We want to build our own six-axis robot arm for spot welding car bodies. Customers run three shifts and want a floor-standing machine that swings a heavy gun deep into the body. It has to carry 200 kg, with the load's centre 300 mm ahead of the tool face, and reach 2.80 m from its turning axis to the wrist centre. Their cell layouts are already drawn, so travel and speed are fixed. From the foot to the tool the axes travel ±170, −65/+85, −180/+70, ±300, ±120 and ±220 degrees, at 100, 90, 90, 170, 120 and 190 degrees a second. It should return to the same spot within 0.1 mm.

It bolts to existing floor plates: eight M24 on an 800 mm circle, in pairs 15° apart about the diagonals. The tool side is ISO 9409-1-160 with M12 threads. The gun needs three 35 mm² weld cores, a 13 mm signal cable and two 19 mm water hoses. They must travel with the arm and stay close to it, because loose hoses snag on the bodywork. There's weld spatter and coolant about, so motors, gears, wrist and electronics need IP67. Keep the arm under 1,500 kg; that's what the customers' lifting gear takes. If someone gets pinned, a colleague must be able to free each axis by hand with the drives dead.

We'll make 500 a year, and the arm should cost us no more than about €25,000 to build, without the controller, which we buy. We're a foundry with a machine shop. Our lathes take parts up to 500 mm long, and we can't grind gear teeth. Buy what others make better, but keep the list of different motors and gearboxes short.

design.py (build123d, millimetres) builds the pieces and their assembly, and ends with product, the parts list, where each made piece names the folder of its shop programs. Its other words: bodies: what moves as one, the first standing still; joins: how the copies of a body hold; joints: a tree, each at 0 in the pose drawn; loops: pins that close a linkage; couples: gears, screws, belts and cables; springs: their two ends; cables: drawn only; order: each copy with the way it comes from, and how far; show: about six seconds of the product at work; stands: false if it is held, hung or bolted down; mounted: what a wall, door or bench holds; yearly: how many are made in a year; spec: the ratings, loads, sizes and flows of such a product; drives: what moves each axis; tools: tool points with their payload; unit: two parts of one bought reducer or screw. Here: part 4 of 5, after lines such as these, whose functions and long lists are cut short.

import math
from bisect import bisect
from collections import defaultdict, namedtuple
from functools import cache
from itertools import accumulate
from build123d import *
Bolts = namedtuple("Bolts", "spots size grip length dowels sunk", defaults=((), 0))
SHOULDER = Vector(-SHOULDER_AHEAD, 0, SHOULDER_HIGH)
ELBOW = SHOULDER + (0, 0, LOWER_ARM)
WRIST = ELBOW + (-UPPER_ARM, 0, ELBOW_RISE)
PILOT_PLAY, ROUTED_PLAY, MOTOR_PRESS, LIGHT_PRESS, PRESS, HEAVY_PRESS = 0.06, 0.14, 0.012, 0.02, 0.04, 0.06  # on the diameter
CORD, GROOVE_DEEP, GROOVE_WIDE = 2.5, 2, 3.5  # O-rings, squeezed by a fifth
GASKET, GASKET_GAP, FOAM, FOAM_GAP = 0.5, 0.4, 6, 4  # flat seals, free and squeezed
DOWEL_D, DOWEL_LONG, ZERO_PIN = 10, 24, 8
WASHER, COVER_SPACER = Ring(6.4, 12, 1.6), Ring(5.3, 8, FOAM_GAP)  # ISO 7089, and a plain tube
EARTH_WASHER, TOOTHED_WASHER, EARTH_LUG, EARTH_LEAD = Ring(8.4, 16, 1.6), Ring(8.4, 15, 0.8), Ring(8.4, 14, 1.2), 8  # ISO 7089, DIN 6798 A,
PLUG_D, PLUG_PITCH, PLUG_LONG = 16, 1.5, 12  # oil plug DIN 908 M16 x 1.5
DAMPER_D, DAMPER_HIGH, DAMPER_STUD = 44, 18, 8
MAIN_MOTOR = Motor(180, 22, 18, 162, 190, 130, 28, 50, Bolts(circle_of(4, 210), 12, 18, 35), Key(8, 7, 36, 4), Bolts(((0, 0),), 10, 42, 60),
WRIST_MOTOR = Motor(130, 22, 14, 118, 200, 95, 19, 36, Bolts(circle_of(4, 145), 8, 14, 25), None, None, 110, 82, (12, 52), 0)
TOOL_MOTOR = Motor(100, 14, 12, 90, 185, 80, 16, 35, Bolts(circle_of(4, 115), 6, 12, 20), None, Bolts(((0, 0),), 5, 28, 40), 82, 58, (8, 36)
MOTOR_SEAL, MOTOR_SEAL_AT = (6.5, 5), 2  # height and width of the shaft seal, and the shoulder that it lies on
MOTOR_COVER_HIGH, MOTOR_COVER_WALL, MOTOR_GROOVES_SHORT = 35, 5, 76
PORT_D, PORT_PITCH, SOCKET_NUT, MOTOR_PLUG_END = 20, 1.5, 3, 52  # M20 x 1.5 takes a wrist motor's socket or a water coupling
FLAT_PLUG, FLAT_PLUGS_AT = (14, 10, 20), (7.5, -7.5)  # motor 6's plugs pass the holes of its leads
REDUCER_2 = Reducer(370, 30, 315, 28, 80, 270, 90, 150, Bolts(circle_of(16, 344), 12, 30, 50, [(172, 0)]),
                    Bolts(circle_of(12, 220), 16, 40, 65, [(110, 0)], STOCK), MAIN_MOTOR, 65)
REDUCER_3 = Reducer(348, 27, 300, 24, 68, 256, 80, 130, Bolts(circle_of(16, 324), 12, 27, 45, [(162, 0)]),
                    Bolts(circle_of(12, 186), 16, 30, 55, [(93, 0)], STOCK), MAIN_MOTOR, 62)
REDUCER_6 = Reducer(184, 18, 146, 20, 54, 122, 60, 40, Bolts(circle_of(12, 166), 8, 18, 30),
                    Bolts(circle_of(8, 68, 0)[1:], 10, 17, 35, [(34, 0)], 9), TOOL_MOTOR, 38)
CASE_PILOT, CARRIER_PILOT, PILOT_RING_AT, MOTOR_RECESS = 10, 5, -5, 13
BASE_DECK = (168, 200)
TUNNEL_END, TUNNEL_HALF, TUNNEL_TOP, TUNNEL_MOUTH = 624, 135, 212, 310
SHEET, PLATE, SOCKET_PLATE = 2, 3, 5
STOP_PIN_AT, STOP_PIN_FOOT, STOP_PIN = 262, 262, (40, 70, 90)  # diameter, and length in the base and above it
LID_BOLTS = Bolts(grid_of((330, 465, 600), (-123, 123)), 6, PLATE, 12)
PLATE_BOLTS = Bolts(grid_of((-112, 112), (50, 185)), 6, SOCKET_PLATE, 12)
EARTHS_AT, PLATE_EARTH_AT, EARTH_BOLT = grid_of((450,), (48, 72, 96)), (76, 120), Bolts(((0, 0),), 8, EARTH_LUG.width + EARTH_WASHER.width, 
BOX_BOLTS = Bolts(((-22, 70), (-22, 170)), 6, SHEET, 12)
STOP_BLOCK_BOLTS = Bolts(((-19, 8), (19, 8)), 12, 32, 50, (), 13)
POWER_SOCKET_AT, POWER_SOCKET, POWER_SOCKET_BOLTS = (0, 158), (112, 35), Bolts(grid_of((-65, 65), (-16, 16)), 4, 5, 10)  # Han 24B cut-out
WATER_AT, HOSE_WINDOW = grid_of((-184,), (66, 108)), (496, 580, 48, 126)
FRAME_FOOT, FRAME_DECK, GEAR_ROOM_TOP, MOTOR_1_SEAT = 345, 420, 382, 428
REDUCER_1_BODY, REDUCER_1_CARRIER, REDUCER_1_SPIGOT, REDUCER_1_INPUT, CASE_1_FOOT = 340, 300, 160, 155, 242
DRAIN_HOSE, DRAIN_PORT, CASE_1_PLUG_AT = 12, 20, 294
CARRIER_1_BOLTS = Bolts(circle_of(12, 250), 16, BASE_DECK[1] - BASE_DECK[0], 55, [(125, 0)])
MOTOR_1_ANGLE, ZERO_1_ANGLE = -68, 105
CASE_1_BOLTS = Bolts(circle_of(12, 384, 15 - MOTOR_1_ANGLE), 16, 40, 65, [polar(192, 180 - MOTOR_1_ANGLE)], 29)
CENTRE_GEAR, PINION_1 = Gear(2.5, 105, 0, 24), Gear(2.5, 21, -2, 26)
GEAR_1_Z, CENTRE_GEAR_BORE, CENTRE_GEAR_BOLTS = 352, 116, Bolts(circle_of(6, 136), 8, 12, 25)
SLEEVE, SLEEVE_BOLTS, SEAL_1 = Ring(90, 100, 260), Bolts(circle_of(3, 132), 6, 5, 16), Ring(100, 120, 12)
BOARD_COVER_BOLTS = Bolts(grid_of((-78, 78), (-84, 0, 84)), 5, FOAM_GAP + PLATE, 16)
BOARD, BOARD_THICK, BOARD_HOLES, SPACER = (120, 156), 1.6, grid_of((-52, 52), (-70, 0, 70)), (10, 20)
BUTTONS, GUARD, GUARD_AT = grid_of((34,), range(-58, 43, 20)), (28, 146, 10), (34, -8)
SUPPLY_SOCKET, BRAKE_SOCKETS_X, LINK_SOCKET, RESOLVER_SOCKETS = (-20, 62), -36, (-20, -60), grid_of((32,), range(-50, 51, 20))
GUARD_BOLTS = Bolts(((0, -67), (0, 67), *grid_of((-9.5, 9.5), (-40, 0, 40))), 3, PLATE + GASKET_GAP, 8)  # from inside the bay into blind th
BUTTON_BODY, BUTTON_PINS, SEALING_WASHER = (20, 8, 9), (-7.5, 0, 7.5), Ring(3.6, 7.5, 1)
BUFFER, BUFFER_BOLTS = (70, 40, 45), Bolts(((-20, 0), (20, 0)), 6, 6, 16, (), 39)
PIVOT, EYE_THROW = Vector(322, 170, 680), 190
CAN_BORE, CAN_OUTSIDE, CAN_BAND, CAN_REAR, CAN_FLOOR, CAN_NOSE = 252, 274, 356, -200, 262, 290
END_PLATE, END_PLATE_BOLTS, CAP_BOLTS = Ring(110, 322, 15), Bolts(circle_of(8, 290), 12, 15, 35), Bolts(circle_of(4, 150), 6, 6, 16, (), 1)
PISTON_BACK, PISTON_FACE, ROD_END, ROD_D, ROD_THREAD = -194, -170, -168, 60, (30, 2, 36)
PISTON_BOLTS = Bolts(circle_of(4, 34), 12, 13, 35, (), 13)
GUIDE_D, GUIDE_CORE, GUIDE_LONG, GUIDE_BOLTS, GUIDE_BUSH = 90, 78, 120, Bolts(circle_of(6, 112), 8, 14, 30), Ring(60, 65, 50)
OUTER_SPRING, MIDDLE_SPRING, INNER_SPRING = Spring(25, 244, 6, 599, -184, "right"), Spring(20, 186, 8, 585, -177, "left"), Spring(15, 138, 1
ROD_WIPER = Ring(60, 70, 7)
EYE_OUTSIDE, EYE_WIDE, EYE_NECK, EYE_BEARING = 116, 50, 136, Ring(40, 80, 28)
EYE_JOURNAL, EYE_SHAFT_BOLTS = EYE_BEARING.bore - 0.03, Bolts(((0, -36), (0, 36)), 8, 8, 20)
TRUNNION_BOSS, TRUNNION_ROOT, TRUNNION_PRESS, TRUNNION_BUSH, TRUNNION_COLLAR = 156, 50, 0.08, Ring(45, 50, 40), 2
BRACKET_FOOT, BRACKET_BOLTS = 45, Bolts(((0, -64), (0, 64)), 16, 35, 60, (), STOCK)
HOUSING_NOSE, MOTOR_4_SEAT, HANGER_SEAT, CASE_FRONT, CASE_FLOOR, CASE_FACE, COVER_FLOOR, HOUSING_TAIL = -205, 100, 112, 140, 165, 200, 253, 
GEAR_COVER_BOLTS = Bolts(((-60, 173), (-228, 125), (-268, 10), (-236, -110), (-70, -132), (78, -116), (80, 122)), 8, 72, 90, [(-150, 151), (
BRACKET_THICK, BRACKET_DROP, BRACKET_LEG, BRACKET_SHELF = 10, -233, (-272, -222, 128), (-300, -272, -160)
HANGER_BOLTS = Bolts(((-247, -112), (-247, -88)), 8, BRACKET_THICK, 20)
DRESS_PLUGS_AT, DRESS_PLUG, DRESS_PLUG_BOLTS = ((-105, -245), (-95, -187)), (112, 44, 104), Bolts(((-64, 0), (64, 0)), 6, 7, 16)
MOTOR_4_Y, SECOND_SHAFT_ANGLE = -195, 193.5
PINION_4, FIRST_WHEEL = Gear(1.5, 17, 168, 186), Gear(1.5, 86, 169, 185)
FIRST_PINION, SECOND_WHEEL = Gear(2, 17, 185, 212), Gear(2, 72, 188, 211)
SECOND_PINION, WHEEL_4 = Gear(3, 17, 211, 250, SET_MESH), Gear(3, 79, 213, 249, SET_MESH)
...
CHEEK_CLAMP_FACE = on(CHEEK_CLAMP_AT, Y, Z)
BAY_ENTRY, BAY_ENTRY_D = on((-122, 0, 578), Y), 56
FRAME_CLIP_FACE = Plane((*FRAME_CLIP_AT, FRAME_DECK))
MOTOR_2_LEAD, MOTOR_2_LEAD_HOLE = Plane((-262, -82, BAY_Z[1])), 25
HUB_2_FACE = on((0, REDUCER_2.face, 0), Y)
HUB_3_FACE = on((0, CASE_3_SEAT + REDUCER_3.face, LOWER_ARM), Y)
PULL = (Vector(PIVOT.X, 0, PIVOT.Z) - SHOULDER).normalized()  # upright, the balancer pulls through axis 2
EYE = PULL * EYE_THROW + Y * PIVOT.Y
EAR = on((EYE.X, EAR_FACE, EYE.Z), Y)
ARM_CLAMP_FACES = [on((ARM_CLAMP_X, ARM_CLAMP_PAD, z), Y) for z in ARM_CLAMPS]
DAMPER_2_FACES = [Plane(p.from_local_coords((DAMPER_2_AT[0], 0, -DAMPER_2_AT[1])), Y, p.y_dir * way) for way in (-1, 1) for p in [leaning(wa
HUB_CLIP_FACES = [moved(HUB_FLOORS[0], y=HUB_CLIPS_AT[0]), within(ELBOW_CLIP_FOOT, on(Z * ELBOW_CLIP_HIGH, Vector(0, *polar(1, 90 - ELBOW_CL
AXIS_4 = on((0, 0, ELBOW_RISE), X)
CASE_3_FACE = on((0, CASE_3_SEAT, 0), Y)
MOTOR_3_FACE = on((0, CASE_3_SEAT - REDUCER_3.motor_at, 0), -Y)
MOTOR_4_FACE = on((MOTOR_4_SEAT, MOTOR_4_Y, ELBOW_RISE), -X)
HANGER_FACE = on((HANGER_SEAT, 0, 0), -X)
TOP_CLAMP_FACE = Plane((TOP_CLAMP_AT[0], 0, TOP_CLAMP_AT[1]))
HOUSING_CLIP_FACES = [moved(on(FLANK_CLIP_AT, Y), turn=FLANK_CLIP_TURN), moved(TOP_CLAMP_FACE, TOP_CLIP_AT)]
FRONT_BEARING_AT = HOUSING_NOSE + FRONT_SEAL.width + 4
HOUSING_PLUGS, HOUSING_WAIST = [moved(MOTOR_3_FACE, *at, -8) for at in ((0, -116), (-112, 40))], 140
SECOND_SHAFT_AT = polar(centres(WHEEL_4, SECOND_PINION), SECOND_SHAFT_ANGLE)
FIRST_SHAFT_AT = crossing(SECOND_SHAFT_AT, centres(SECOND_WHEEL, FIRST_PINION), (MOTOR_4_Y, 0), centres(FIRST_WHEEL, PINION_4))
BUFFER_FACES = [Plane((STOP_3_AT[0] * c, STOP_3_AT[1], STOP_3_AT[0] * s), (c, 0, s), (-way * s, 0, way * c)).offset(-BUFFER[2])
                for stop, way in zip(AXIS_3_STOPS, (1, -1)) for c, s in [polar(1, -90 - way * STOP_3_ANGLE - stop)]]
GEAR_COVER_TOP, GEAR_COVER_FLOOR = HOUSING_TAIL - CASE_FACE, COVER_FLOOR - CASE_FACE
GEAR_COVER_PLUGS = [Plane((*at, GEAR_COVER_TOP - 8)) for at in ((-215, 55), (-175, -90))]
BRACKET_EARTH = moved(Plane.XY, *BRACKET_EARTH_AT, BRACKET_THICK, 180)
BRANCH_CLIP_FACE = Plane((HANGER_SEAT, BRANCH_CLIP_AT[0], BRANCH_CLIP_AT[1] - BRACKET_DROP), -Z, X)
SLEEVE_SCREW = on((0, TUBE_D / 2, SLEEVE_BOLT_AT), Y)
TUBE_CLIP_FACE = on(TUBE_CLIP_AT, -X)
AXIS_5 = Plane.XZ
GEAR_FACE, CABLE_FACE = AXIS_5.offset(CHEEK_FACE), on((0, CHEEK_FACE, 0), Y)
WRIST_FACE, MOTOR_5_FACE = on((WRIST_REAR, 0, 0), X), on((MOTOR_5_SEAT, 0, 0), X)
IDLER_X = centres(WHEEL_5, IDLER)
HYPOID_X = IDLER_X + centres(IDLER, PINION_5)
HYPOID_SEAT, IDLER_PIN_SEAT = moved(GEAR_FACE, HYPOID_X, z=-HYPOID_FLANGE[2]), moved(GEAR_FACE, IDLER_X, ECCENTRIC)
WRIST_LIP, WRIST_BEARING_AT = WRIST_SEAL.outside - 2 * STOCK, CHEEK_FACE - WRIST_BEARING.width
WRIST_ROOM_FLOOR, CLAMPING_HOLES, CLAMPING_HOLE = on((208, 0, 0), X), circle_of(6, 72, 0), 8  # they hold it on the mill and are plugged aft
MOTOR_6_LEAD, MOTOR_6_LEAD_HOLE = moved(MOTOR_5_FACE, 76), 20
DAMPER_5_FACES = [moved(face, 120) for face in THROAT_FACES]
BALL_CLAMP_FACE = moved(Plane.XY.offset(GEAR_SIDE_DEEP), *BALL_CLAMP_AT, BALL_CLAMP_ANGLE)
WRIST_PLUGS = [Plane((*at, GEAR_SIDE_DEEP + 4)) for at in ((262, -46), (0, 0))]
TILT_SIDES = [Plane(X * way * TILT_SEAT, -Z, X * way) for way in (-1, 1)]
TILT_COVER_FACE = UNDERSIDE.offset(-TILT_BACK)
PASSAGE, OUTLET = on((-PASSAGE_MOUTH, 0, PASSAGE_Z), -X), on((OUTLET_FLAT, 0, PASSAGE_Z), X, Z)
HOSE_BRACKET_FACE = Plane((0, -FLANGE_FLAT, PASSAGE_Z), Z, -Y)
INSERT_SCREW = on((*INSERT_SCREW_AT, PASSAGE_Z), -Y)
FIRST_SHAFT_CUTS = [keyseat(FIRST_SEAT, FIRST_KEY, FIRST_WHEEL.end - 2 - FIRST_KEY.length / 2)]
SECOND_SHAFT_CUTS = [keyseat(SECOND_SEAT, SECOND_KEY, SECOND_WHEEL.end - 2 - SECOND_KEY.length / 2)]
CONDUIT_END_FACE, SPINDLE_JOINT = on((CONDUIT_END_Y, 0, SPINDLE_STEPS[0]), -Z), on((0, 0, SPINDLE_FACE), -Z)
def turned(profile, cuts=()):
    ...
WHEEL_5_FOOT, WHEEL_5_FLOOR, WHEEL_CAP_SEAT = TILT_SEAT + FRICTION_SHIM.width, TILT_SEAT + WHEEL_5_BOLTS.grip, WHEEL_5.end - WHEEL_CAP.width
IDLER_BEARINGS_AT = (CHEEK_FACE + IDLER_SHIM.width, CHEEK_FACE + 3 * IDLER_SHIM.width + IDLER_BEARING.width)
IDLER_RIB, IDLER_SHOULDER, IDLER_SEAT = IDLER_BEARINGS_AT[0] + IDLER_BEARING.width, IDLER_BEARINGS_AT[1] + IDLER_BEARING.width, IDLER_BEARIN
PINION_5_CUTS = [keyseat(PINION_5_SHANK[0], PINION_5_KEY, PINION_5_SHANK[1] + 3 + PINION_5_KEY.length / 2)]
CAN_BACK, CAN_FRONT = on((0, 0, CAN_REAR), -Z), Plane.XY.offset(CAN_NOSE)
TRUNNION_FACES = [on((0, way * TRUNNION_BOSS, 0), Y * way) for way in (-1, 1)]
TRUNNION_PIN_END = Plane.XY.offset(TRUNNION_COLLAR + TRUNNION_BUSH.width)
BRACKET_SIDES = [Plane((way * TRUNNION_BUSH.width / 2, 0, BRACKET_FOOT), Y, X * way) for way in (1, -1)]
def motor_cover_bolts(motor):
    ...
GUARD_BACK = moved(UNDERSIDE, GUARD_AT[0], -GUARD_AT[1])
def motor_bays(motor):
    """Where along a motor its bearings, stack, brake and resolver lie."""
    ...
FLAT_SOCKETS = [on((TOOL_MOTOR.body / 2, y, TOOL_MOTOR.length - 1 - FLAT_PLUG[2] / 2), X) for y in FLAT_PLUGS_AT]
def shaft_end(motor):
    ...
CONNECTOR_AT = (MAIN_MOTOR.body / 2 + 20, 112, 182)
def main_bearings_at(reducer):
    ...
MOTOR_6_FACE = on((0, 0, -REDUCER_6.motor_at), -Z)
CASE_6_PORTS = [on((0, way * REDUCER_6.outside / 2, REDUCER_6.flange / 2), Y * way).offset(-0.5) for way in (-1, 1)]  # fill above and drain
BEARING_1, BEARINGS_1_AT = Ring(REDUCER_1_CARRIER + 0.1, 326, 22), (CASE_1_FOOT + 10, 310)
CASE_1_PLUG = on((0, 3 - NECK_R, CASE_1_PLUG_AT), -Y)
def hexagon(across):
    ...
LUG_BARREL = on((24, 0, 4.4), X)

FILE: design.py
def earth_lug():
    with BuildPart() as lug:
        pad(belt([(0, 0, EARTH_LUG.outside / 2), (15, 0, 3)]), 0, EARTH_LUG.width)
        rod(8.2, -10, 0, LUG_BARREL, bore=5.8)
        Hole(EARTH_LUG.bore / 2)
    return lug.part


def grease_nipple():
    with BuildPart() as nipple:
        pad(hexagon(7), 0, 3)
        turn([(0, -5.5), (3, -5.5), (3, 3), (2.2, 6), (3.25, 8, 1), (2, 10), (0, 10)])
    return nipple.part


def set_screw(size, length):
    with BuildPart() as screw:
        turn(stepped([-length, (size, 0)], edge=0.6))
        pad(hexagon(size / 2), -size / 3, 0, mode=Mode.SUBTRACT)
    return screw.part


def oil_plug():
    with BuildPart() as plug:
        turn(stepped([-PLUG_LONG, (PLUG_D, 0), (21, 4)]))
        pad(hexagon(8), -3, 4, mode=Mode.SUBTRACT)
    return plug.part


def damper():
    return turned([(0, -12), (DAMPER_STUD / 2, -12), (DAMPER_STUD / 2, 0), (DAMPER_D / 2, 0), (DAMPER_D / 2 - 2, DAMPER_HIGH, 3), (0, DAMPER_HIGH)])


def buffer():
    long, wide, high = BUFFER
    with BuildPart() as block:
        drafted(square(long, wide, 4), [(0, 0), (BUFFER_BOLTS.grip, 0), (high, -0.5)])
        machine(cleared("buffer", BUFFER_BOLTS, Plane.XY))
    return block.part


def spacer(length, stud):
    with BuildPart() as post:
        pad(hexagon(5.5), 0, length)
        rod(3, length - 8 if stud else 0, length, mode=Mode.SUBTRACT)
        if stud:
            rod(3, -stud, 0)
    return post.part


def brake_button():
    with BuildPart() as button:
        pad(belt(square(*BUTTON_BODY[:2], 1)), 0, BUTTON_BODY[2])
        turn([(0, BUTTON_BODY[2]), (3.5, BUTTON_BODY[2]), (3.5, SPACER[0] + PLATE, 1), (0, SPACER[0] + PLATE)])
    return button.part


def motor_socket():
    with BuildPart() as socket:
        rod(PORT_D, -8, 22, bore=14)
        pad(hexagon(25), 0, 4)
        pad(oblong(5, 8, -1.5, 1.5), 4, 22)  # key
    return socket.part


def socket_nut():
    with BuildPart() as nut:
        pad(hexagon(24), 0, SOCKET_NUT)
        Hole(PORT_D / 2)
    return nut.part


def motor_plug():
    """Its nut holds it on the socket; a seal with three holes closes its back."""
    with BuildPart() as plug:
        turn([(PORT_D / 2, 6), (13.5, 6), (13.5, 26), (12, 28), (12, 40), (13, 40), (13, MOTOR_PLUG_END, 2), (0, MOTOR_PLUG_END), (0, 22), (PORT_D / 2, 22)])
    return plug.part


def water_coupling():
    with BuildPart() as coupling:
        pad(hexagon(27), 0, 8)
        turn(stepped([-22, (13, -9), (PORT_D, 0), (22, 20), (26, 44)]))
        Hole(5)
    return coupling.part


def harness_clip(d):
    with BuildPart() as clip:
        pad(oblong(-12, CLIP_BOLT.spots[0][0] + 9, -10, 10, 4), 0, CLIP_BOLT.grip)
        pad(oblong(-8, 8, -10, 10), 0, CLIP_HIGH)
        rod(d + 7, -10, 10, on((0, 0, CLIP_HIGH), Y))
        rod(d + 1, -10, 10, on((0, 0, CLIP_HIGH), Y), Mode.SUBTRACT)
        machine(cleared("foot", CLIP_BOLT, Plane.XY))
    return clip.part


def power_socket():
    with BuildPart() as socket:
        pad(belt(square(142, 44, 4)), 0, POWER_SOCKET_BOLTS.grip)
        pad(belt(square(POWER_SOCKET[0] - 1, POWER_SOCKET[1] - 1, 3)), -22, 29)
        pad(belt(square(POWER_SOCKET[0] - 7, POWER_SOCKET[1] - 7, 2)), 14, 29, mode=Mode.SUBTRACT)
        machine(cleared("socket", POWER_SOCKET_BOLTS, Plane.XY))
    return socket.part


def round_socket(hole, bolts):
    r = hole / 2
    with BuildPart() as socket:
        pad(belt(square(hole + 12, hole + 12, 5)), 0, bolts.grip)
        turn([(0, -22), (r - 0.5, -22), (r - 0.5, 26), (r - 4, 26), (r - 4, 12), (0, 12)])
        machine(cleared("socket", bolts, Plane.XY))
    return socket.part


def dress_connector():
    long, wide, high = DRESS_PLUG
    with BuildPart() as plug:
        pad(belt(square(long + 30, wide - 14, 6)), 0, DRESS_PLUG_BOLTS.grip)
        pad(oblong(-long / 2, long / 2, 2, high, 14), -wide / 2, wide / 2, Plane.XZ)
        pad(oblong(-9, 9, 8, high + 4, 3), -wide / 2 - 4, wide / 2 + 4, Plane.XZ)  # latch
        for z in (38, 78):
            rod(30, -long / 2 - 2, long / 2 + 2, on((0, 0, z), X))
        machine(cleared("foot", DRESS_PLUG_BOLTS, Plane.XY))
    return plug.part


def conduit_clamp():
    with BuildPart() as clamp:
        pad(belt(square(112, 32, 10)), 0, CLAMP_BOLTS.grip)
        pad(outline([(-35, 0), (35, 0), (35, CLAMP_HIGH + 35, 30), (-35, CLAMP_HIGH + 35, 30)]), -16, 16, Plane.XZ)
        rod(LOWER_CONDUIT + 1, -20, 20, on((0, 0, CLAMP_HIGH), Y), Mode.SUBTRACT)
        machine(cleared("foot", CLAMP_BOLTS, Plane.XY))
    return clamp.part


BALL_AXIS = on((0, 0, BALL_CLAMP_HIGH), X)


def ball_clamp():
    r = UPPER_CONDUIT / 2 + 1
    with BuildPart() as clamp:
        pad(belt([(*BALL_CLAMP_BOLTS.spots[0], 12), (*BALL_CLAMP_BOLTS.spots[1], 12), (36, 10, 12), (-36, 10, 12)]), 0, BALL_CLAMP_BOLTS.grip)
        ribs = [point for z in (-44, -14, 16) for point in ((52, z), (61, z + 2, 4), (61, z + 20, 4), (52, z + 22))]
        turn([(r + 3, -44), *ribs, (50, 46), (r + 3, 46), (r, 0)], BALL_AXIS)
        machine(cleared("foot", BALL_CLAMP_BOLTS, Plane.XY))
    return clamp.part


def clamp_cuff():
    """The collar of the ball, in which the conduit slides."""
    r = UPPER_CONDUIT / 2 + 1
    return turned([(r + 1, -61), (r + 6.5, -61, 3), (r + 6.5, -44), (r, -44)])


def clamp_latch():
    with BuildPart() as latch:
        rod(116, 46, 62, BALL_AXIS, bore=UPPER_CONDUIT + 10)
        pad(outline([(0, 0), (-6, 80), (-80, 80), (-80, 36)]), 40, 70, BALL_AXIS, Mode.INTERSECT)
    return latch.part


def conduit_end():
    """Holds an end of the upper conduit, on the spindle or the hollow flange, by two ribs in its grooves."""
    r = UPPER_CONDUIT / 2
    with BuildPart() as fitting:
        pad(belt([(*spot, 10) for spot in CONDUIT_END_BOLTS.spots]), 0, CONDUIT_END_BOLTS.grip)
        rod(UPPER_CONDUIT + 10, 0, 30)
        ribs = [point for z in (7, 18) for point in ((r, z), (r - 4, z + 1), (r - 4, z + 4), (r, z + 5))]
        turn([(0, 0), (r, 0), *ribs, (r, 30), (0, 30)], mode=Mode.SUBTRACT)
        machine(cleared("flange", CONDUIT_END_BOLTS, Plane.XY))
    return fitting.part


def conduit_protector():
    """Its rib sits in a groove of the corrugated conduit."""
    r = UPPER_CONDUIT / 2
    return turned([(r, -14), (r + 22, -14, 11), (r + 22, 14, 11), (r, 14), (r, 3), (r - 6, 2), (r - 6, -2), (r, -3)])


def drain_plug():
    with BuildPart() as plug:
        pad(hexagon(27), 0, 16)
        turn(stepped([-22, (22, 24)]))
        rod(DRAIN_HOSE, -22, 0, mode=Mode.SUBTRACT)
    return plug.part


# ======== Where each copy goes, in the order of assembly

places, bodies, joins, groups = defaultdict(list), defaultdict(list), [], [[]]
Rings = namedtuple("Rings", "inner outer")


def copy(name, body, *planes):
    names = []
    for plane in planes:
        places[name].append(plane.location)
        names.append(f"{name}-{len(places[name])}")
    bodies[body] += names
    return names


def step(names, come=None, travel=0):
    groups[-1].append({"put": names} | ({} if come is None else {"from": [round(v, 6) for v in come], "travel": travel}))


def put(name, body, plane, come=None, travel=0, press=None):
    (one,) = copy(name, body, plane)
    step([one], come, travel)
    if press:
        joins.append([one, press, "press"])
    return one


def aside():
    groups.append([])


def bring(name, come=None, travel=0, path=None):
    steps = groups.pop()
    groups[-1].append({"group": name, "steps": steps})
    step(["@" + name], come, travel)
    if path:
        groups[-1][-1]["path"] = path


def screws(bolts, body, face, washers=False, deep=0):
    heads = [moved(face, *spot, bolts.grip) for spot in bolts.spots]
    if washers:
        step(copy("Washer", body, *heads), face.z_dir, deep + 10)
        heads = [head.offset(WASHER.width) for head in heads]
    step(copy(f"Screw M{bolts.size}x{bolts.length}", body, *heads), face.z_dir, deep + bolts.length + bolts.sunk + 2)


def tucked_screws(bolts, body, face):
    """Screws that come in from the side, before the tube's covers; a driver with a long bit lies along the tube."""
    for spot in bolts.spots:
        out = (moved(face, *spot).origin - face.origin).normalized()
        groups[-1].append({"put": copy(f"Screw M{bolts.size}x{bolts.length}", body, moved(face, *spot, bolts.grip)), "path": [face.z_dir * (bolts.length + 10), out * 60]})


def earth_joint(body, face, deep=0):
    """A lug on a toothed washer, which bites through the paint; gives the place where its lead ends."""
    lug = face.offset(TOOTHED_WASHER.width)
    put("Toothed washer", body, face, face.z_dir, deep + 10)
    put("Earth lug", body, lug, face.z_dir, deep + 10)
    put("Earth washer", body, lug.offset(EARTH_LUG.width), face.z_dir, deep + 10)
    screws(EARTH_BOLT, body, lug, deep=deep)
    return within(lug, LUG_BARREL)


def gasket(name, body, face, travel=20):
    """Lays a gasket on a face, and gives the face of its cover."""
    put(name, body, face.offset((GASKET_GAP - GASKET) / 2), face.z_dir, travel)
    return face.offset(GASKET_GAP)


def dowels(bolts, body, face, into, way=1):
    for spot in bolts.dowels:
        put("Dowel", body, moved(face, *spot, -DOWEL_LONG / 2), face.z_dir * way, DOWEL_LONG, into)


def rings(name, plane, inner_body, outer_body):
    return Rings(*copy(f"{name} inner ring", inner_body, plane), *copy(f"{name} outer ring", outer_body, plane))


def press_ring(one, seat, come, travel):
    """One ring of a bearing that comes apart is pressed to its own seat, so that no force goes through the rollers."""
    step([one], come, travel)
    joins.append([one, seat, "press"])


def bearing(name, plane, inner_body, outer_body, come, travel, shaft=None, seat=None):
    inner, outer = rings(name, plane, inner_body, outer_body)
    step([inner, outer], come, travel)
    joins.extend([a, b, "press"] for a, b in ((inner, shaft), (outer, seat)) if b)
    return inner, outer


def motor_unit(name, motor, axis, body, face, turned_by=0):
    """Starts a group with a motor and its O-ring, and gives the rotor. A reducer's input gear goes on here, on the bench, and later slides into mesh."""
    bays = motor_bays(motor)
    parts = [one for part in ("housing", "stator", "brake", "resolver") + ("connector",) * (motor is MAIN_MOTOR) for one in copy(f"{name} {part}", body, face)]
    parts += copy(f"{name} bearing", body, face, face.offset(bays["rear"][0] - bays["front"][0]))
    parts += copy(f"{name} seal", body, flipped(face.offset(MOTOR_SEAL_AT)))
    if motor is TOOL_MOTOR:
        parts += copy(f"{name} plug", body, *(within(face, socket) for socket in FLAT_SOCKETS))
    parts += copy(f"{name} rotor", f"rotor {axis}", moved(face, turn=turned_by))
    aside()
    step(parts)
    put(f"{name} O-ring", body, face.offset(1), -face.z_dir, 70)
    if axis in (2, 3, 6):
        put(f"Reducer {axis} input gear", f"rotor {axis}", face, -face.z_dir, motor.reach)
        screws(motor.draw, f"rotor {axis}", within(face, shaft_end(motor)))
    return parts[-1]


def motor_cover(name, motor, body, face):
    lid = gasket(f"{name} gasket", body, face.offset(motor.length), 20 + motor.tail)
    if motor is WRIST_MOTOR:
        aside()
        put(f"{name} cover", body, lid)
        step(copy("Motor socket", body, lid.offset(MOTOR_COVER_HIGH)) + copy("Motor plug", body, lid.offset(MOTOR_COVER_HIGH)), face.z_dir, 20)
        put("Socket nut", body, flipped(lid.offset(MOTOR_COVER_HIGH - MOTOR_COVER_WALL)), -face.z_dir, 40)
        bring(f"motor cover on the {body}", face.z_dir, 20)
    else:
        put(f"{name} cover", body, lid, face.z_dir, 20 + motor.tail)
    screws(motor_cover_bolts(motor), body, lid)


def reducer_unit(axis, reducer, fixed, moving, face, travel, turned_by=0):
    """Brings a reducer with the O-ring on its pilot, and with its dowels, which are pressed in on the bench."""
    name = f"Reducer {axis}"
    aside()
    step([*copy(f"{name} case", fixed, face), *copy(f"{name} main bearing", fixed, *(face.offset(z + 2) for z in main_bearings_at(reducer))),
          *copy(f"{name} seal", fixed, flipped(face.offset(reducer.front))), *copy(f"{name} carrier", moving, moved(face, turn=turned_by)),
          *(copy(f"{name} plug", fixed, *(within(face, port) for port in CASE_6_PORTS)) if reducer is REDUCER_6 else ())])
    dowels(reducer.case_bolts, fixed, face, f"{name} case-1", -1)
    if reducer is not REDUCER_6:  # its motor flange covers the carrier's back, so the hollow flange carries that dowel
        dowels(reducer.carrier_bolts, moving, face.offset(reducer.face), f"{name} carrier-1")
    put(f"{name} O-ring", fixed, face.offset(PILOT_RING_AT), -face.z_dir, 70)
    bring(name.lower(), face.z_dir, travel)


def meshed(gear, at, turned_by, mate, mate_at):
    """How far a gear's mate is turned so that their teeth interleave."""
    toward = math.degrees(math.atan2(mate_at[1] - at[1], mate_at[0] - at[0]))
    return (toward + 180 + (180 - (turned_by - toward) * gear.teeth) / mate.teeth) % (360 / mate.teeth)


# Axis 1: the reducer is bolted to the frame, and both to the base; the flange sealant on its faces is not listed
aside()
step([*copy("Reducer 1 carrier", "base", Plane.XY), *copy("Reducer 1 case", "frame", Plane.XY), *copy("Reducer 1 input gear", "centre gear", Plane.XY),
      *copy("Reducer 1 main bearing", "frame", *(Plane.XY.offset(z) for z in BEARINGS_1_AT)), *copy("Reducer 1 seal", "frame", Plane.XY.offset(CASE_1_FOOT)), *copy("Reducer 1 plug", "frame", CASE_1_PLUG)])
put("Sleeve seal", "base", DECK_1.offset(-CARRIER_PILOT), -Z, 30, "Reducer 1 carrier-1")
put("Centre gear", "centre gear", Plane.XY.offset(GEAR_1_Z), Z, 30)
screws(CENTRE_GEAR_BOLTS, "centre gear", Plane.XY.offset(GEAR_1_Z))
dowels(CARRIER_1_BOLTS, "base", flipped(DECK_1), "Reducer 1 carrier-1")
dowels(CASE_1_BOLTS, "frame", FRAME_UNDER, "Reducer 1 case-1", -1)
aside()
frame = put("Frame", "frame", Plane.XY)
put("Sleeve seal", "frame", on((0, 0, GEAR_ROOM_TOP + SEAL_1.width), -Z), -Z, 80, frame)
bring("frame", Z, 80)
screws(CASE_1_BOLTS, "frame", FRAME_UNDER)
aside()
put("Base", "base", Plane.XY)
put("Stop pin", "base", STOP_PIN_FACE, Z, 70)
put("Set screw M8x16", "base", on((-STOP_PIN_AT - (STOP_PIN[0] - ROUTED_PLAY) / 2 - 16, 0, STOP_PIN_SCREW.origin.Z), -X), -X, 40)
bring("base", -Z, 200)
screws(CARRIER_1_BOLTS, "base", flipped(DECK_1))
put("Cable sleeve", "base", Plane.XY.offset(BASE_DECK[0]), -Z, 440)
put("Sleeve retainer", "base", DECK_1_UNDER, -Z, 180)
screws(SLEEVE_BOLTS, "base", DECK_1_UNDER)
bring("axis 1")

pinion_1_turn = meshed(CENTRE_GEAR, (0, 0), 0, PINION_1, tuple(MOTOR_1_FACE.origin)) - MOTOR_1_ANGLE
rotor = motor_unit("Main motor", MAIN_MOTOR, 1, "frame", moved(MOTOR_1_FACE, turn=90), pinion_1_turn - 90)
pinion_1 = moved(MOTOR_1_FACE, z=GEAR_1_Z - MOTOR_1_SEAT, turn=pinion_1_turn)
joins.append([put("Axis 1 pinion", "rotor 1", pinion_1, -Z, 60), rotor, "glue"])  # retaining compound takes up the play at bore and key
put("Set screw M6x6", "rotor 1", within(pinion_1, on((keyway_top(MAIN_MOTOR.shaft, MAIN_MOTOR.key) + 5.7, 0, 48), X)), pinion_1.x_dir, 15)
motor_cover("Main motor", MAIN_MOTOR, "frame", MOTOR_1_FACE)
bring("motor 1", Z, 600)
screws(MAIN_MOTOR.bolts, "frame", MOTOR_1_FACE)

# Axis 2
ARM = Plane(SHOULDER)
reducer_unit(2, REDUCER_2, "frame", "lower arm", CASE_2_FACE, 200)
screws(REDUCER_2.case_bolts, "frame", CASE_2_FACE)
aside()
put("Lower arm", "lower arm", ARM)

for face in DAMPER_2_FACES:
    put("Damper", "lower arm", within(ARM, face), face.z_dir, 20)
bring("lower arm", Y, 150)
screws(REDUCER_2.carrier_bolts, "lower arm", within(ARM, HUB_2_FACE))
for face, _ in FRAME_PLUGS:
    put("Oil plug", "frame", face, face.z_dir, 25)
put("Grommet", "frame", MOTOR_2_LEAD, Z, 20, frame)
put("Harness seal", "frame", BAY_ENTRY, Y, 40, frame)
motor_unit("Main motor", MAIN_MOTOR, 2, "frame", MOTOR_2_FACE)
motor_cover("Main motor", MAIN_MOTOR, "frame", MOTOR_2_FACE)
bring("motor 2", -Y, 300)
screws(MAIN_MOTOR.bolts, "frame", MOTOR_2_FACE)

# The arm housing with axis 4, built on a bench
HOUSING = Plane(ELBOW)
GEARS = within(HOUSING, AXIS_4)
aside()
housing = put("Arm housing", "arm housing", HOUSING)
front, _ = bearing("Front bearing", GEARS.offset(FRONT_BEARING_AT), "upper arm", "arm housing", -X, 70, seat=housing)
put("Front seal", "arm housing", GEARS.offset(HOUSING_NOSE), -X, 30, housing)
TUBE_FACE, CONDUIT_END = within(GEARS, SPINDLE_JOINT), within(GEARS, CONDUIT_END_FACE)
aside()
spindle = put("Spindle", "upper arm", GEARS, press=front)
put("Conduit end", "upper arm", CONDUIT_END, -X, 20)
screws(CONDUIT_END_BOLTS, "upper arm", CONDUIT_END)
dowels(SPINDLE_BOLTS, "upper arm", TUBE_FACE, spindle)
put("Arm tube", "upper arm", moved(TUBE_FACE, turn=TUBE_SLOT_ANGLE), -X, 40)
screws(SPINDLE_BOLTS, "upper arm", flipped(TUBE_FACE))
TUBE_CLIP = within(moved(TUBE_FACE, turn=TUBE_SLOT_ANGLE), TUBE_CLIP_FACE)
put("Branch clip", "upper arm", TUBE_CLIP, TUBE_CLIP.z_dir, TUBE_D)
screws(CLIP_BOLT, "upper arm", TUBE_CLIP, deep=TUBE_D)
bring("tube", -X, 480)
bearing("Rear bearing", GEARS.offset(CASE_FLOOR - REAR_BEARING.width), "upper arm", "arm housing", X, 130, spindle, housing)
second_turn = meshed(WHEEL_4, (0, 0), 0, SECOND_PINION, SECOND_SHAFT_AT)
first_turn = meshed(SECOND_WHEEL, SECOND_SHAFT_AT, second_turn, FIRST_PINION, FIRST_SHAFT_AT)
pinion_4_turn = meshed(FIRST_WHEEL, FIRST_SHAFT_AT, first_turn, PINION_4, (MOTOR_4_Y, 0))
COUNTERSHAFTS = [("First", "first countershaft", moved(GEARS, *FIRST_SHAFT_AT, turn=first_turn)), ("Second", "second countershaft", moved(GEARS, *SECOND_SHAFT_AT, turn=second_turn))]
feet, heads = ([rings("Countershaft bearing", plane.offset(z), body, "arm housing") for _, body, plane in COUNTERSHAFTS] for z in (CASE_FLOOR - SHAFT_BEARING.width, COVER_FLOOR))
for foot in feet:
    press_ring(foot.outer, housing, X, 70)
past_the_first = [X * 30, (COUNTERSHAFTS[1][2].origin - COUNTERSHAFTS[0][2].origin).normalized() * 5, X * 100]  # the second wheel passes the first shaft's inner ring
for (which, body, plane), foot, head, seat, path in zip(COUNTERSHAFTS, feet, heads, FIRST_SHAFT_CUTS + SECOND_SHAFT_CUTS, ([X * 130], past_the_first)):
    aside()
    shaft = put(f"{which} countershaft", body, plane)
    put(f"{which} wheel key", body, within(plane, seat.plane), plane.x_dir, 30)
    put(f"{which} wheel", body, plane, -X, 70, shaft)
    press_ring(foot.inner, shaft, -X, 30)
    press_ring(head.inner, shaft, X, 30)
    bring(body, path=path)
put("Spindle shim", "upper arm", GEARS.offset(CASE_FLOOR), X, 120)
put("Axis 4 wheel", "upper arm", GEARS, X, 120, spindle)
aside()
put("Clamp ring", "upper arm", GEARS.offset(WHEEL_4_WEB))
put("Clamp ring O-ring", "upper arm", GEARS.offset(WHEEL_4_WEB + GROOVE_DEEP / 2), -X, 20)
bring("clamp ring", X, 30)
screws(WHEEL_4_BOLTS, "upper arm", GEARS.offset(SPINDLE_END))
dowels(GEAR_COVER_BOLTS, "arm housing", GEARS.offset(CASE_FACE), housing)
lid = gasket("Gear cover gasket", "arm housing", GEARS.offset(CASE_FACE), 110)  # its thickness is the countershafts' end float
aside()
cover = put("Gear cover", "arm housing", lid)
for head in heads:
    press_ring(head.outer, cover, -X, 70)
bring("gear cover", X, 110)
screws(GEAR_COVER_BOLTS, "arm housing", lid)
put("Rear seal", "arm housing", flipped(lid.offset(GEAR_COVER_TOP - 2)), X, 30, cover)
step(copy("Oil plug", "arm housing", *(within(lid, plug) for plug in GEAR_COVER_PLUGS)), X, 25)
step(copy("Oil plug", "arm housing", *(within(HOUSING, plug) for plug in HOUSING_PLUGS)), -Y, 25)
MOTOR_4 = within(HOUSING, MOTOR_4_FACE)
pinion_4 = moved(GEARS, MOTOR_4_Y, turn=pinion_4_turn)
aside()
shaft = put("Axis 4 pinion", "rotor 4", pinion_4)
for z, come in zip(PINION_BEARINGS_AT, (-X, X)):
    bearing("Pinion bearing", pinion_4.offset(z), "rotor 4", "arm housing", come, 60, shaft)
bring("pinion 4", -X, 100)  # its outer rings slide in, and lie between the bore's shoulder and the motor's pilot
motor_unit("Wrist motor", WRIST_MOTOR, 4, "arm housing", MOTOR_4, -pinion_4_turn)
motor_cover("Wrist motor", WRIST_MOTOR, "arm housing", MOTOR_4)
bring("motor 4", -X, 100)
screws(WRIST_MOTOR.bolts, "arm housing", MOTOR_4)

# Axis 3
CASE_3, MOTOR_3 = within(HOUSING, CASE_3_FACE), moved(within(HOUSING, MOTOR_3_FACE), turn=180)
reducer_unit(3, REDUCER_3, "arm housing", "lower arm", CASE_3, 150)
screws(REDUCER_3.case_bolts, "arm housing", CASE_3)
for face in (within(HOUSING, face) for face in BUFFER_FACES):
    put("Axis 3 buffer", "arm housing", face, face.z_dir, 30)
    screws(BUFFER_BOLTS, "arm housing", face)
bring("arm housing", -Y, 150)
screws(REDUCER_3.carrier_bolts, "lower arm", within(ARM, HUB_3_FACE))
motor_unit("Main motor", MAIN_MOTOR, 3, "arm housing", MOTOR_3)
motor_cover("Main motor", MAIN_MOTOR, "arm housing", MOTOR_3)
bring("motor 3", -Y, 400)
screws(MAIN_MOTOR.bolts, "arm housing", MOTOR_3)

# The wrist, built on a bench
HAND = Plane(WRIST)
TILT, LEFT, RIGHT = on(WRIST, -X), within(HAND, AXIS_5), on(WRIST, Y)
CASE_6 = TILT.offset(TILT_FACE)
MOTOR_5, MOTOR_6 = within(HAND, MOTOR_5_FACE), within(CASE_6, MOTOR_6_FACE)
aside()
wrist = put("Wrist housing", "upper arm", HAND)
for face in DAMPER_5_FACES:
    put("Damper", "upper arm", within(HAND, face), face.z_dir, 20)
for spot in CLAMPING_HOLES:
    put("Blanking plug", "upper arm", within(HAND, moved(WRIST_ROOM_FLOOR, *spot)), X, 180, wrist)
put("Lead seal", "upper arm", within(HAND, MOTOR_6_LEAD), X, 50, wrist)
for side in (LEFT, RIGHT):
    put("Axis 5 seal", "upper arm", side.offset(FORK_HALF + 0.5), side.z_dir, 40, wrist)
aside()
put("Tilting body", "tilting body", TILT)
motor_unit("Tool motor", TOOL_MOTOR, 6, "tilting body", MOTOR_6)
reducer_unit(6, REDUCER_6, "tilting body", "flange", CASE_6, 80, PASSAGE_ANGLE)
screws(TOOL_MOTOR.bolts, "tilting body", MOTOR_6)
bring("axis 6 drive", -X, 240)
screws(REDUCER_6.case_bolts, "tilting body", CASE_6)
lid = gasket("Tilt gasket", "tilting body", within(TILT, TILT_COVER_FACE), 40)
put("Tilt cover", "tilting body", lid, X, 40)
screws(TILT_COVER_BOLTS, "tilting body", lid)
bring("tilting body", -X, 260)
cones, cups = zip(*(rings("Axis 5 bearing", side.offset(WRIST_BEARING_AT), "tilting body", "upper arm") for side in (LEFT, RIGHT)))
for cup, side in zip(cups, (LEFT, RIGHT)):
    press_ring(cup, wrist, side.z_dir, 40)
wheel_5, trunnion = (within(TILT, side) for side in TILT_SIDES)
dowels(WHEEL_5_BOLTS, "tilting body", wheel_5, "Tilting body-1")
put("Friction shim", "tilting body", wheel_5, wheel_5.z_dir, 50)
for name, face, bolts, cone in zip(("Axis 5 wheel", "Wrist trunnion"), (wheel_5, trunnion), (WHEEL_5_BOLTS, TRUNNION_BOLTS), cones):
    aside()
    journal = put(name, "tilting body", face.offset(-TILT_SEAT))
    if face is trunnion:
        put("Axis 5 shim", "tilting body", RIGHT.offset(CHEEK_FACE), -Y, 40)
    press_ring(cone, journal, -face.z_dir, 40)
    bring(name.lower(), face.z_dir, 50)
    screws(bolts, "tilting body", face)
put("Axis 5 wheel cap", "tilting body", LEFT.offset(WHEEL_CAP_SEAT), -Y, 30, "Axis 5 wheel-1")
idler_turn = meshed(WHEEL_5, (0, 0), 0, IDLER, (IDLER_X, 0))
idler, gearbox = moved(LEFT, IDLER_X, turn=idler_turn), moved(LEFT, HYPOID_X)
pinion_5 = moved(gearbox, turn=meshed(IDLER, (IDLER_X, 0), idler_turn, PINION_5, (HYPOID_X, 0)))
aside()
step([*copy("Hypoid gearbox case", "upper arm", gearbox), *copy("Hypoid gearbox output", "pinion 5", pinion_5), *copy("Hypoid gearbox input", "rotor 5", MOTOR_5)])
put("Hypoid gearbox O-ring", "upper arm", within(HAND, HYPOID_SEAT).offset(PILOT_RING_AT), Y, 170)
bring("hypoid gearbox", -Y, 220)
screws(HYPOID_BOLTS, "upper arm", within(HAND, HYPOID_SEAT))
aside()
put("Axis 5 pinion", "pinion 5", pinion_5, press="Hypoid gearbox output-1")
put("Axis 5 key", "pinion 5", within(pinion_5, PINION_5_CUTS[0].plane), pinion_5.x_dir, 30)
bring("pinion 5", -Y, 70)
put("Idler shim", "upper arm", idler.offset(CHEEK_FACE), -Y, 50)
aside()
gear = put("Idler", "idler", idler)
bearing("Idler bearing", idler.offset(IDLER_BEARINGS_AT[0]), "upper arm", "idler", Y, 40, seat=gear)
for k in range(2):
    put("Idler shim", "upper arm", idler.offset(IDLER_RIB + k * IDLER_SHIM.width), -Y, 40)
bearing("Idler bearing", idler.offset(IDLER_BEARINGS_AT[1]), "upper arm", "idler", -Y, 40, seat=gear)
bring("idler", -Y, 50)
joins.append([put("Idler pin", "upper arm", moved(LEFT, IDLER_X), -Y, 110), wrist, "glue"])  # retaining compound, which sets once the mesh is right
screws(IDLER_BOLT, "upper arm", within(HAND, IDLER_PIN_SEAT).offset(-IDLER_PIN_DEEP))
motor_unit("Wrist motor", WRIST_MOTOR, 5, "upper arm", MOTOR_5)
motor_cover("Wrist motor", WRIST_MOTOR, "upper arm", MOTOR_5)
bring("motor 5", X, 80)
screws(WRIST_MOTOR.bolts, "upper arm", MOTOR_5)
GEAR_LID, CABLE_LID = (gasket(f"Wrist {side} gasket", "upper arm", within(HAND, face), 50) for side, face in (("gear", GEAR_FACE), ("cable", CABLE_FACE)))
for name, face, bolts in (("Wrist gear cover", GEAR_LID, GEAR_SIDE_BOLTS), ("Wrist cable cover", CABLE_LID, CABLE_SIDE_BOLTS)):
    put(name, "upper arm", face, face.z_dir, 50)
    screws(bolts, "upper arm", face)
step(copy("Oil plug", "upper arm", *(within(GEAR_LID, plug) for plug in WRIST_PLUGS)), -Y, 25)
dowels(WRIST_BOLTS, "upper arm", within(HAND, WRIST_FACE), wrist)
bring("wrist", -X, 260)
tucked_screws(WRIST_BOLTS, "upper arm", within(HAND, WRIST_FACE))

FLANGE = moved(CASE_6, z=REDUCER_6.face, turn=PASSAGE_ANGLE)
INLET = within(FLANGE, PASSAGE)
aside()
flange = put("Hollow flange", "flange", FLANGE)
dowels(REDUCER_6.carrier_bolts, "flange", FLANGE, flange, -1)
bring("hollow flange", -X, 30)
screws(REDUCER_6.carrier_bolts, "flange", FLANGE)
put("Wear insert", "flange", INLET, INLET.z_dir, 130, flange)
face = within(FLANGE, HOSE_BRACKET_FACE)
put("Set screw M8x16", "flange", within(FLANGE, INSERT_SCREW.offset(16)), face.z_dir, 60)
put("Hose bracket", "flange", face, face.z_dir, 30)
screws(HOSE_BRACKET_BOLTS, "flange", face)
put("Conduit end", "flange", within(FLANGE, OUTLET), -INLET.z_dir, 50)
screws(CONDUIT_END_BOLTS, "flange", within(FLANGE, OUTLET))

# The balancer, closed under a press
CAN = Plane(PIVOT, Y.cross(-PULL), -PULL)
aside()
can = put("Balancer housing", "balancer", CAN)
for face in TRUNNION_FACES:
    put("Trunnion pin", "balancer", within(CAN, face), face.z_dir, 40, can)
aside()
guide = put("Guide sleeve", "balancer", CAN.offset(CAN_NOSE))
put("Guide bush", "balancer", CAN.offset(CAN_NOSE - GUIDE_LONG + 1), PULL, 60, guide)
put("Guide bush", "balancer", CAN.offset(CAN_NOSE + GUIDE_BOLTS.grip - ROD_WIPER.width - GUIDE_BUSH.width - 1), -PULL, 70, guide)
put("Rod wiper", "balancer", CAN.offset(CAN_NOSE + GUIDE_BOLTS.grip - ROD_WIPER.width), -PULL, 20, guide)
bring("guide", -PULL, 140)
screws(GUIDE_BOLTS, "balancer", CAN.offset(CAN_NOSE))
springs = {put(f"{which} spring", "balancer", CAN.offset(spring.seat), PULL, 480): spring for which, spring in (("Outer", OUTER_SPRING), ("Middle", MIDDLE_SPRING), ("Inner", INNER_SPRING))}
aside()
put("Pull rod", "pull rod", CAN)
put("Piston", "pull rod", CAN, PULL, 40)
screws(PISTON_BOLTS, "pull rod", flipped(CAN.offset(ROD_END)))
bring("piston", PULL, 560)
aside()
eye = put("Rod eye", "pull rod", Plane(SHOULDER + EYE, Y.cross(PULL), PULL))
eye_ring, _ = bearing("Eye bearing", on(SHOULDER + EYE, Y).offset(-EYE_BEARING.width / 2), "lower arm", "pull rod", Y, 50, seat=eye)
bring("eye", -PULL, 50)
joins.append([eye, "Pull rod-1", "glue"])  # the M30 thread carries the pull; the glue is its thread locker
back = within(CAN, CAN_BACK)
put("End plate", "balancer", back, PULL, 30)
screws(END_PLATE_BOLTS, "balancer", back)
for face, way in zip(BRACKET_FACES, (-1, 1)):
    aside()
    put("Trunnion bush", "frame", within(face, BRACKET_SIDES[0]).offset(-TRUNNION_BUSH.width), Y, 50, put("Trunnion bracket", "frame", face))
    bring("left bracket" if way < 0 else "right bracket", Y * way, 60)
for face in TRUNNION_FACES:
    put("Grease nipple", "balancer", within(within(CAN, face), TRUNNION_PIN_END), face.z_dir, 20)
bring("balancer", PULL, 600)
for face in BRACKET_FACES:
    screws(BRACKET_BOLTS, "frame", face)
# Two M12 service screws in the end plate's jack threads push the piston 6 off it, with 11 kN each, until the eye lines up with the upright arm's ears; they come out before the cap goes on
joins.append([put("Eye shaft", "lower arm", within(ARM, EAR), Y, 150), eye_ring, "glue"])  # a medium-strength retaining compound keeps the ring from creeping
screws(EYE_SHAFT_BOLTS, "lower arm", within(ARM, EAR))
put("Balancer cap", "balancer", back.offset(END_PLATE.width), PULL, 30)
screws(CAP_BOLTS, "balancer", back.offset(END_PLATE.width))

# The boards hang behind their cover
PANEL = BOARD_PLANE.offset(FOAM_GAP)
BRAKE_BOARD = PANEL.offset(-SPACER[0] - BOARD_THICK)
MEASURING_BOARD = flipped(BRAKE_BOARD.offset(-SPACER[1]))
out = PANEL.z_dir
aside()
put("Brake release board", "frame", BRAKE_BOARD)
buttons = copy("Brake button", "frame", *(moved(BRAKE_BOARD, *spot, BOARD_THICK) for spot in BUTTONS))
step(buttons, out, 20)
joins.extend([button, "Brake release board-1", "solder"] for button in buttons)
step(copy("Long spacer", "frame", *(flipped(moved(BRAKE_BOARD, *spot)) for spot in BOARD_HOLES)), -out, 20)
step(copy("Short spacer", "frame", *(moved(BRAKE_BOARD, *spot, BOARD_THICK) for spot in BOARD_HOLES)), out, 20)
put("Measurement board", "frame", MEASURING_BOARD, -out, 20)
screws(Bolts(BOARD_HOLES, 3, BOARD_THICK, 8), "frame", MEASURING_BOARD)
aside()
put("Board cover", "frame", PANEL)
face = gasket("Button membrane", "frame", PANEL.offset(PLATE))
joins.append(["Button membrane-1", "Board cover-1", "glue"])  # bonded all over, round each button's hole
put("Button guard", "frame", face, out, 20)
screws(GUARD_BOLTS, "frame", within(face, GUARD_BACK))
bring("board cover", out, 30)
step(copy("Sealing washer", "frame", *(moved(PANEL, *spot, PLATE) for spot in BOARD_HOLES)), out, 20)
screws(Bolts(BOARD_HOLES, 3, PLATE + SEALING_WASHER.width, 8), "frame", PANEL)
put("Cover gasket", "frame", BOARD_PLANE.offset((FOAM_GAP - FOAM) / 2), -out, 60)
step(copy("Cover spacer", "frame", *(moved(BOARD_PLANE, *spot) for spot in BOARD_COVER_BOLTS.spots)), -out, 20)
bring("boards", out, 120)
screws(BOARD_COVER_BOLTS, "frame", BOARD_PLANE)

# Covers and connectors of the base
base_earths = [earth_joint("base", face, TUNNEL_TOP) for face in EARTH_FACES]
put("Conduit clamp", "base", TUNNEL_CLAMP_FACE, Z, TUNNEL_TOP)
screws(CLAMP_BOLTS, "base", TUNNEL_CLAMP_FACE, deep=TUNNEL_TOP)
aside()
put("Connector plate", "base", PLATE_FACE)
plate_earth = earth_joint("base", flipped(moved(PLATE_FACE, *PLATE_EARTH_AT, turn=180)))
bring("connector plate", X, 40)
screws(PLATE_BOLTS, "base", PLATE_FACE)
SOCKETS, COUPLINGS = [moved(PLATE_FACE, *at, SOCKET_PLATE) for _, at, _ in PLATE_SOCKETS], [moved(PLATE_FACE, *at, SOCKET_PLATE) for at in WATER_AT]
for (name, _, bolts), face in zip(PLATE_SOCKETS, SOCKETS):
    put(name, "base", face, X, 40)
    screws(bolts, "base", face)
step(copy("Water coupling", "base", *COUPLINGS), X, 40)
for name, face, bolts in (("Junction box", BOX_FACE, BOX_BOLTS), ("Base lid", LID_FACE, LID_BOLTS), *(("Stop block", face, STOP_BLOCK_BOLTS) for face in STOP_BLOCK_FACES)):
    put(name, "base", face, face.z_dir, 30)
    screws(bolts, "base", face)

# The fittings of the dress pack and the harness
CLAMPS = [within(ARM, face) for face in ARM_CLAMP_FACES] + [within(HOUSING, TOP_CLAMP_FACE), CHEEK_CLAMP_FACE]
for face, body in zip(CLAMPS, ("lower arm", "lower arm", "arm housing", "frame")):
    put("Conduit clamp", body, face, face.z_dir, 30)
    screws(CLAMP_BOLTS, body, face)
CLIPS = [("frame", FRAME_CLIP_FACE), *(("lower arm", within(ARM, face)) for face in HUB_CLIP_FACES), *(("arm housing", within(HOUSING, face)) for face in HOUSING_CLIP_FACES)]
for body, face in CLIPS:
    put("Harness clip", body, face, face.z_dir, 30)
    screws(CLIP_BOLT, body, face)
SHELF = HOUSING.offset(BRACKET_DROP)
aside()
put("Connector bracket", "arm housing", SHELF)
DRESS_PLUGS = [moved(SHELF, *at, BRACKET_THICK) for at in DRESS_PLUGS_AT]
for face in DRESS_PLUGS:
    put("Dress connector", "arm housing", face, Z, 20)
    screws(DRESS_PLUG_BOLTS, "arm housing", face)
BRANCH_CLIP = within(SHELF, BRANCH_CLIP_FACE)
put("Branch clip", "arm housing", BRANCH_CLIP, X, 20)
screws(CLIP_BOLT, "arm housing", BRANCH_CLIP)
bracket_earth = earth_joint("arm housing", within(SHELF, BRACKET_EARTH))
bring("connector bracket", -Y, 150)
screws(HANGER_BOLTS, "arm housing", within(HOUSING, HANGER_FACE))
for half in (TUBE_FACE, moved(TUBE_FACE, turn=180)):
    joins.append(["Cover strap-1", put("Tube cover", "upper arm", half, half.y_dir, 140), "tie"])
    screws(SLEEVE_BOLT, "upper arm", within(half, SLEEVE_SCREW), washers=True)
groups[-1].append({"put": copy("Cover strap", "upper arm", TUBE_FACE.offset(STRAP[0])), "in_place": "wound"})
BALL = within(GEAR_LID, BALL_CLAMP_FACE)

step(copy("Ball clamp", "upper arm", BALL) + copy("Ball clamp latch", "upper arm", BALL) + copy("Ball clamp cuff", "upper arm", within(BALL, BALL_AXIS)), -Y, 30)
screws(BALL_CLAMP_BOLTS, "upper arm", BALL)


# ======== Cables; a station is (body, point) or (body, point, direction)

def headed(stations):
    points = [Vector(s[1]) for s in stations]
    legs = [(b - a).normalized() for a, b in zip(points, points[1:])]
    return [(s[0], p, (Vector(s[2]) if len(s) > 2 else legs[max(k - 1, 0)] + legs[min(k, len(legs) - 1)]).normalized()) for k, (s, p) in enumerate(zip(stations, points))]


def run(body, *points):
    return [(body, *p) if len(p) == 2 else (body, p) for p in points]


def lane(stations, across, up):
    """The way of one cable in a bundle, beside the bundle's middle."""
    stations = headed(stations)
    last = stations[0][2]
    side, shifted = (X if abs(last.Z) > 0.99 else last.cross(Z)).normalized(), []
    for body, point, way in stations:
        middle = last + way
        if middle.length > 0.1:
            side -= middle * (2 * side.dot(way) / middle.dot(middle))
        side, last = (side - way * side.dot(way)).normalized(), way
        shifted.append((body, point + side * across + side.cross(way) * up, way))
    return shifted


def backward(stations):
    return [(body, point, -heading) for body, point, heading in stations[::-1]]


def cable(d, stations, finish="black rubber"):
    return {"d": d, "finish": finish, "through": headed(stations)}


def strap(d, station):
    """A hook-and-loop strap round a sleeve or a bundle."""
    body, point, heading = station
    return cable(d + 2 * SLEEVE_STRAP_THICK, [(body, point + heading * way * SLEEVE_STRAP_WIDE / 2, heading) for way in (-1, 1)])


def into(body, plane):
    return [(body, plane.origin, -plane.z_dir)]


def out_of(body, plane):
    return [(body, plane.origin, plane.z_dir)]


def behind(socket, x=0, y=0):
    return into("base", moved(socket, x, y, -22))


def through_axis_1(x, y, low):
    """Along the tunnel and up the sleeve."""
    return [*run("base", ((x + 200 - low, y, low), -X), ((x, y, 200), Z)), *run("frame", ((x, y, 425), Z))]


def through_seal(body, face, x=0, y=0):
    return out_of(body, moved(face, x, y, -18)) + out_of(body, moved(face, x, y)) + out_of(body, moved(face, x, y, 10))


def clipped(body, face, heading):
    return [(body, face.offset(CLIP_HIGH).origin + heading * way * 10, heading) for way in (-1, 1)]


def round_boards(socket, *stations):
    """From the back of the brake release board round the edge of the board behind it."""
    return into("frame", moved(BRAKE_BOARD, *socket)) + [station for at, heading in stations for station in out_of("frame", within(BRAKE_BOARD, on(at, heading)))]


def main_connector(body, face):
    return into(body, flipped(moved(face, CONNECTOR_AT[0], z=CONNECTOR_AT[1])))


def wrist_connector(body, face):
    return into(body, face.offset(WRIST_MOTOR.length + GASKET_GAP + MOTOR_COVER_HIGH + MOTOR_PLUG_END))


# The harness passes axes 2 and 3 at their centres, each in a free loop between two clips. It meets the arm housing 55 degrees ahead of its top,
# which the lower arm never reaches; both clips at axis 3 point along their loop, which is 730 long.
# Its branch to the wrist twists with axis 4 over the 1.3 m between its clips on the bracket and in the tube, and takes its slack from the bow at the tail.
UP_THE_ARM = [*run("frame", ((-55, 104, 456), (0, 1, -0.4))), *clipped(*CLIPS[0], Y), *run("frame", ((-80, 300, 530), (-0.35, 0.3, 1)), (-190, 312, 680)),
              *run("lower arm", ((-298, 246, 748), (-0.45, -0.85, 0.3))), *clipped(*CLIPS[1], Z), *run("lower arm", (-300, 186, 1130), ((-276, 184, 1350), Z), ((-276, 184, 1620), Z), ((-290, 224, 1910), Z)),
              *clipped(*CLIPS[2], -CLIPS[2][1].y_dir), *run("lower arm", ((-347, 327, 2121), (-0.36, 0.42, 0.83))),
              *run("arm housing", ((-429, 382, 2225), (-0.88, 0.23, 0.41)), ((-563, 353, 2235), (-0.72, -0.69, -0.11)), ((-595, 218, 2235), (0.3, -0.92, 0.24))), *clipped(*CLIPS[3], -CLIPS[3][1].y_dir),
              *run("arm housing", ((-420, 106, 2400), (0.5, -0.68, 0.54))), *clipped(*CLIPS[4], -Y)]
TO_THE_WRIST = [*run("arm housing", ((-420, -110, 2420), (-0.5, -0.8, -0.35)), (-545, -236, 2280), (-515, -290, 2150), (-400, -326, 2096), ((-270, -338, 2084), X)), *clipped("arm housing", BRANCH_CLIP, Y),
                *run("arm housing", ((-95, -160, 2080), (1, 0.3, 0)), (62, -85, 2130), ((78, 5, 2225), (-0.45, 0.55, 0.7)), ((-25, 27, 2260), -X)),
                *run("upper arm", ((-130, 27, 2260), -X), ((-550, 31.5, 2260), -X), ((-610, 31.5, 2260), -X)), *clipped("upper arm", TUBE_CLIP, -X)]
MOTOR_6_SEAL = within(HAND, MOTOR_6_LEAD)
MOTOR_WAYS = [
    [*run("frame", ((54, -34, 474), X), ((134, -56, 482), (0.7, -0.7, 0.2))), *main_connector("frame", moved(MOTOR_1_FACE, turn=90))],
    [*run("frame", ((-205, -92, 560), -X)), *through_seal("frame", MOTOR_2_LEAD), *main_connector("frame", MOTOR_2_FACE)],
    [*run("arm housing", ((-420, -90, 2412), (-0.6, -0.6, -0.5)), ((-500, -140, 2290), -Z), (-490, -60, 2130), (-455, -10, 2075)), *main_connector("arm housing", MOTOR_3)],
    [*run("arm housing", ((-425, -100, 2420), (-0.6, -0.7, -0.3)), (-516, -176, 2370), ((-552, -195, 2305), -Z)), *wrist_connector("arm housing", MOTOR_4)],
    [*lane(TO_THE_WRIST, -5, 0), *wrist_connector("upper arm", MOTOR_5)],
    [*lane(TO_THE_WRIST, 5, 0), *run("upper arm", ((-875, 54, 2260), -X), ((-930, 67, 2260), -X)), *backward(through_seal("upper arm", MOTOR_6_SEAL)),
     *run("upper arm", (WRIST + (215, 138, 0), -X), (WRIST + (150, 138, -26), -X), (WRIST + (62, 140, 26), -X), (WRIST + (28, 142, 12), (-0.8, 0, -0.5))),  # slack for axis 5
     *run("tilting body", (WRIST + (0, 112, 0), -Y), (WRIST + (-7, 76, 0), -Y))],
]
# A motor's power lead: diameter, place in the sleeve of axis 1; then the lanes of its power, resolver and brake leads in the harness
LEADS = [(13, 6, -34), (13, -12, -32), (13, -26, 22, (-5, 5), (-12, -2), (-13.5, 2)), (9, -16, 33, (6, 5.5), (2, 12), (-2, 13.5)),
         (9, -34, 8, (-5.5, -6), (-1, -12), (-5, -13)), (9, -35, -4, (4.5, -4.5), (12, -1), (11, -7))]
cables, EARTH_GREEN = [], "#7aa82c rubber"
for k, (way, (d, x, y, *lanes)) in enumerate(zip(MOTOR_WAYS, LEADS)):
    power, signal, brake = [lane(UP_THE_ARM, *at) for at in lanes] or [[], run("frame", (-70, 40, 540)), run("frame", (-70, 40, 534))]
    signal, brake = through_seal("frame", BAY_ENTRY, 7 * k - 19, 4) + signal, through_seal("frame", BAY_ENTRY, 6 * k - 16, 12) + brake
    if k == 1:  # motor 2 is fed through the board bay
        power, signal, brake = run("frame", (-45, 45, 520), (-90, 68, 570)) + backward(through_seal("frame", BAY_ENTRY, -10, -10)), [], []
    ends = [into("tilting body", within(MOTOR_6, within(socket, on((at, -FLAT_PLUG[2] / 2, 5.5), -Y)))) * (k == 5) for socket, at in ((FLAT_SOCKETS[0], 1.5), (FLAT_SOCKETS[1], 0), (FLAT_SOCKETS[0], -5))]
    ends = [[(body, point - heading * 36, heading) for body, point, heading in end] + end for end in ends]
    start = round_boards((BRAKE_SOCKETS_X, BUTTONS[k][1]), *(((u, BUTTONS[k][1] + 6, z), heading) for u, z, heading in ((-52, -14, -X), (-64, -26, -Z), (-48, -52, X))))
    cables += [cable(d, behind(SOCKETS[0], 1.3 * y) + through_axis_1(x, y, 112) + power + lane(way, 0, 3) + ends[0]),
               cable(5, out_of("frame", moved(MEASURING_BOARD, *RESOLVER_SOCKETS[k], BOARD_THICK)) + signal + lane(way, 0, -d / 2 - 0.5) + ends[1], "grey rubber"),
               cable(2.5, start + brake + lane(way, 5.5, 2 - d / 2) + ends[2])]
link = behind(SOCKETS[1]) + run("base", ((380, 56, 112), -X)) + through_axis_1(-28, -20, 128) + run("frame", (-60, 45, 550))
brake_rail = round_boards(SUPPLY_SOCKET, *(((SUPPLY_SOCKET[0], v, z), heading) for v, z, heading in ((72, -11, Y), (81, -21, -Z), (76, -50, -Z))))
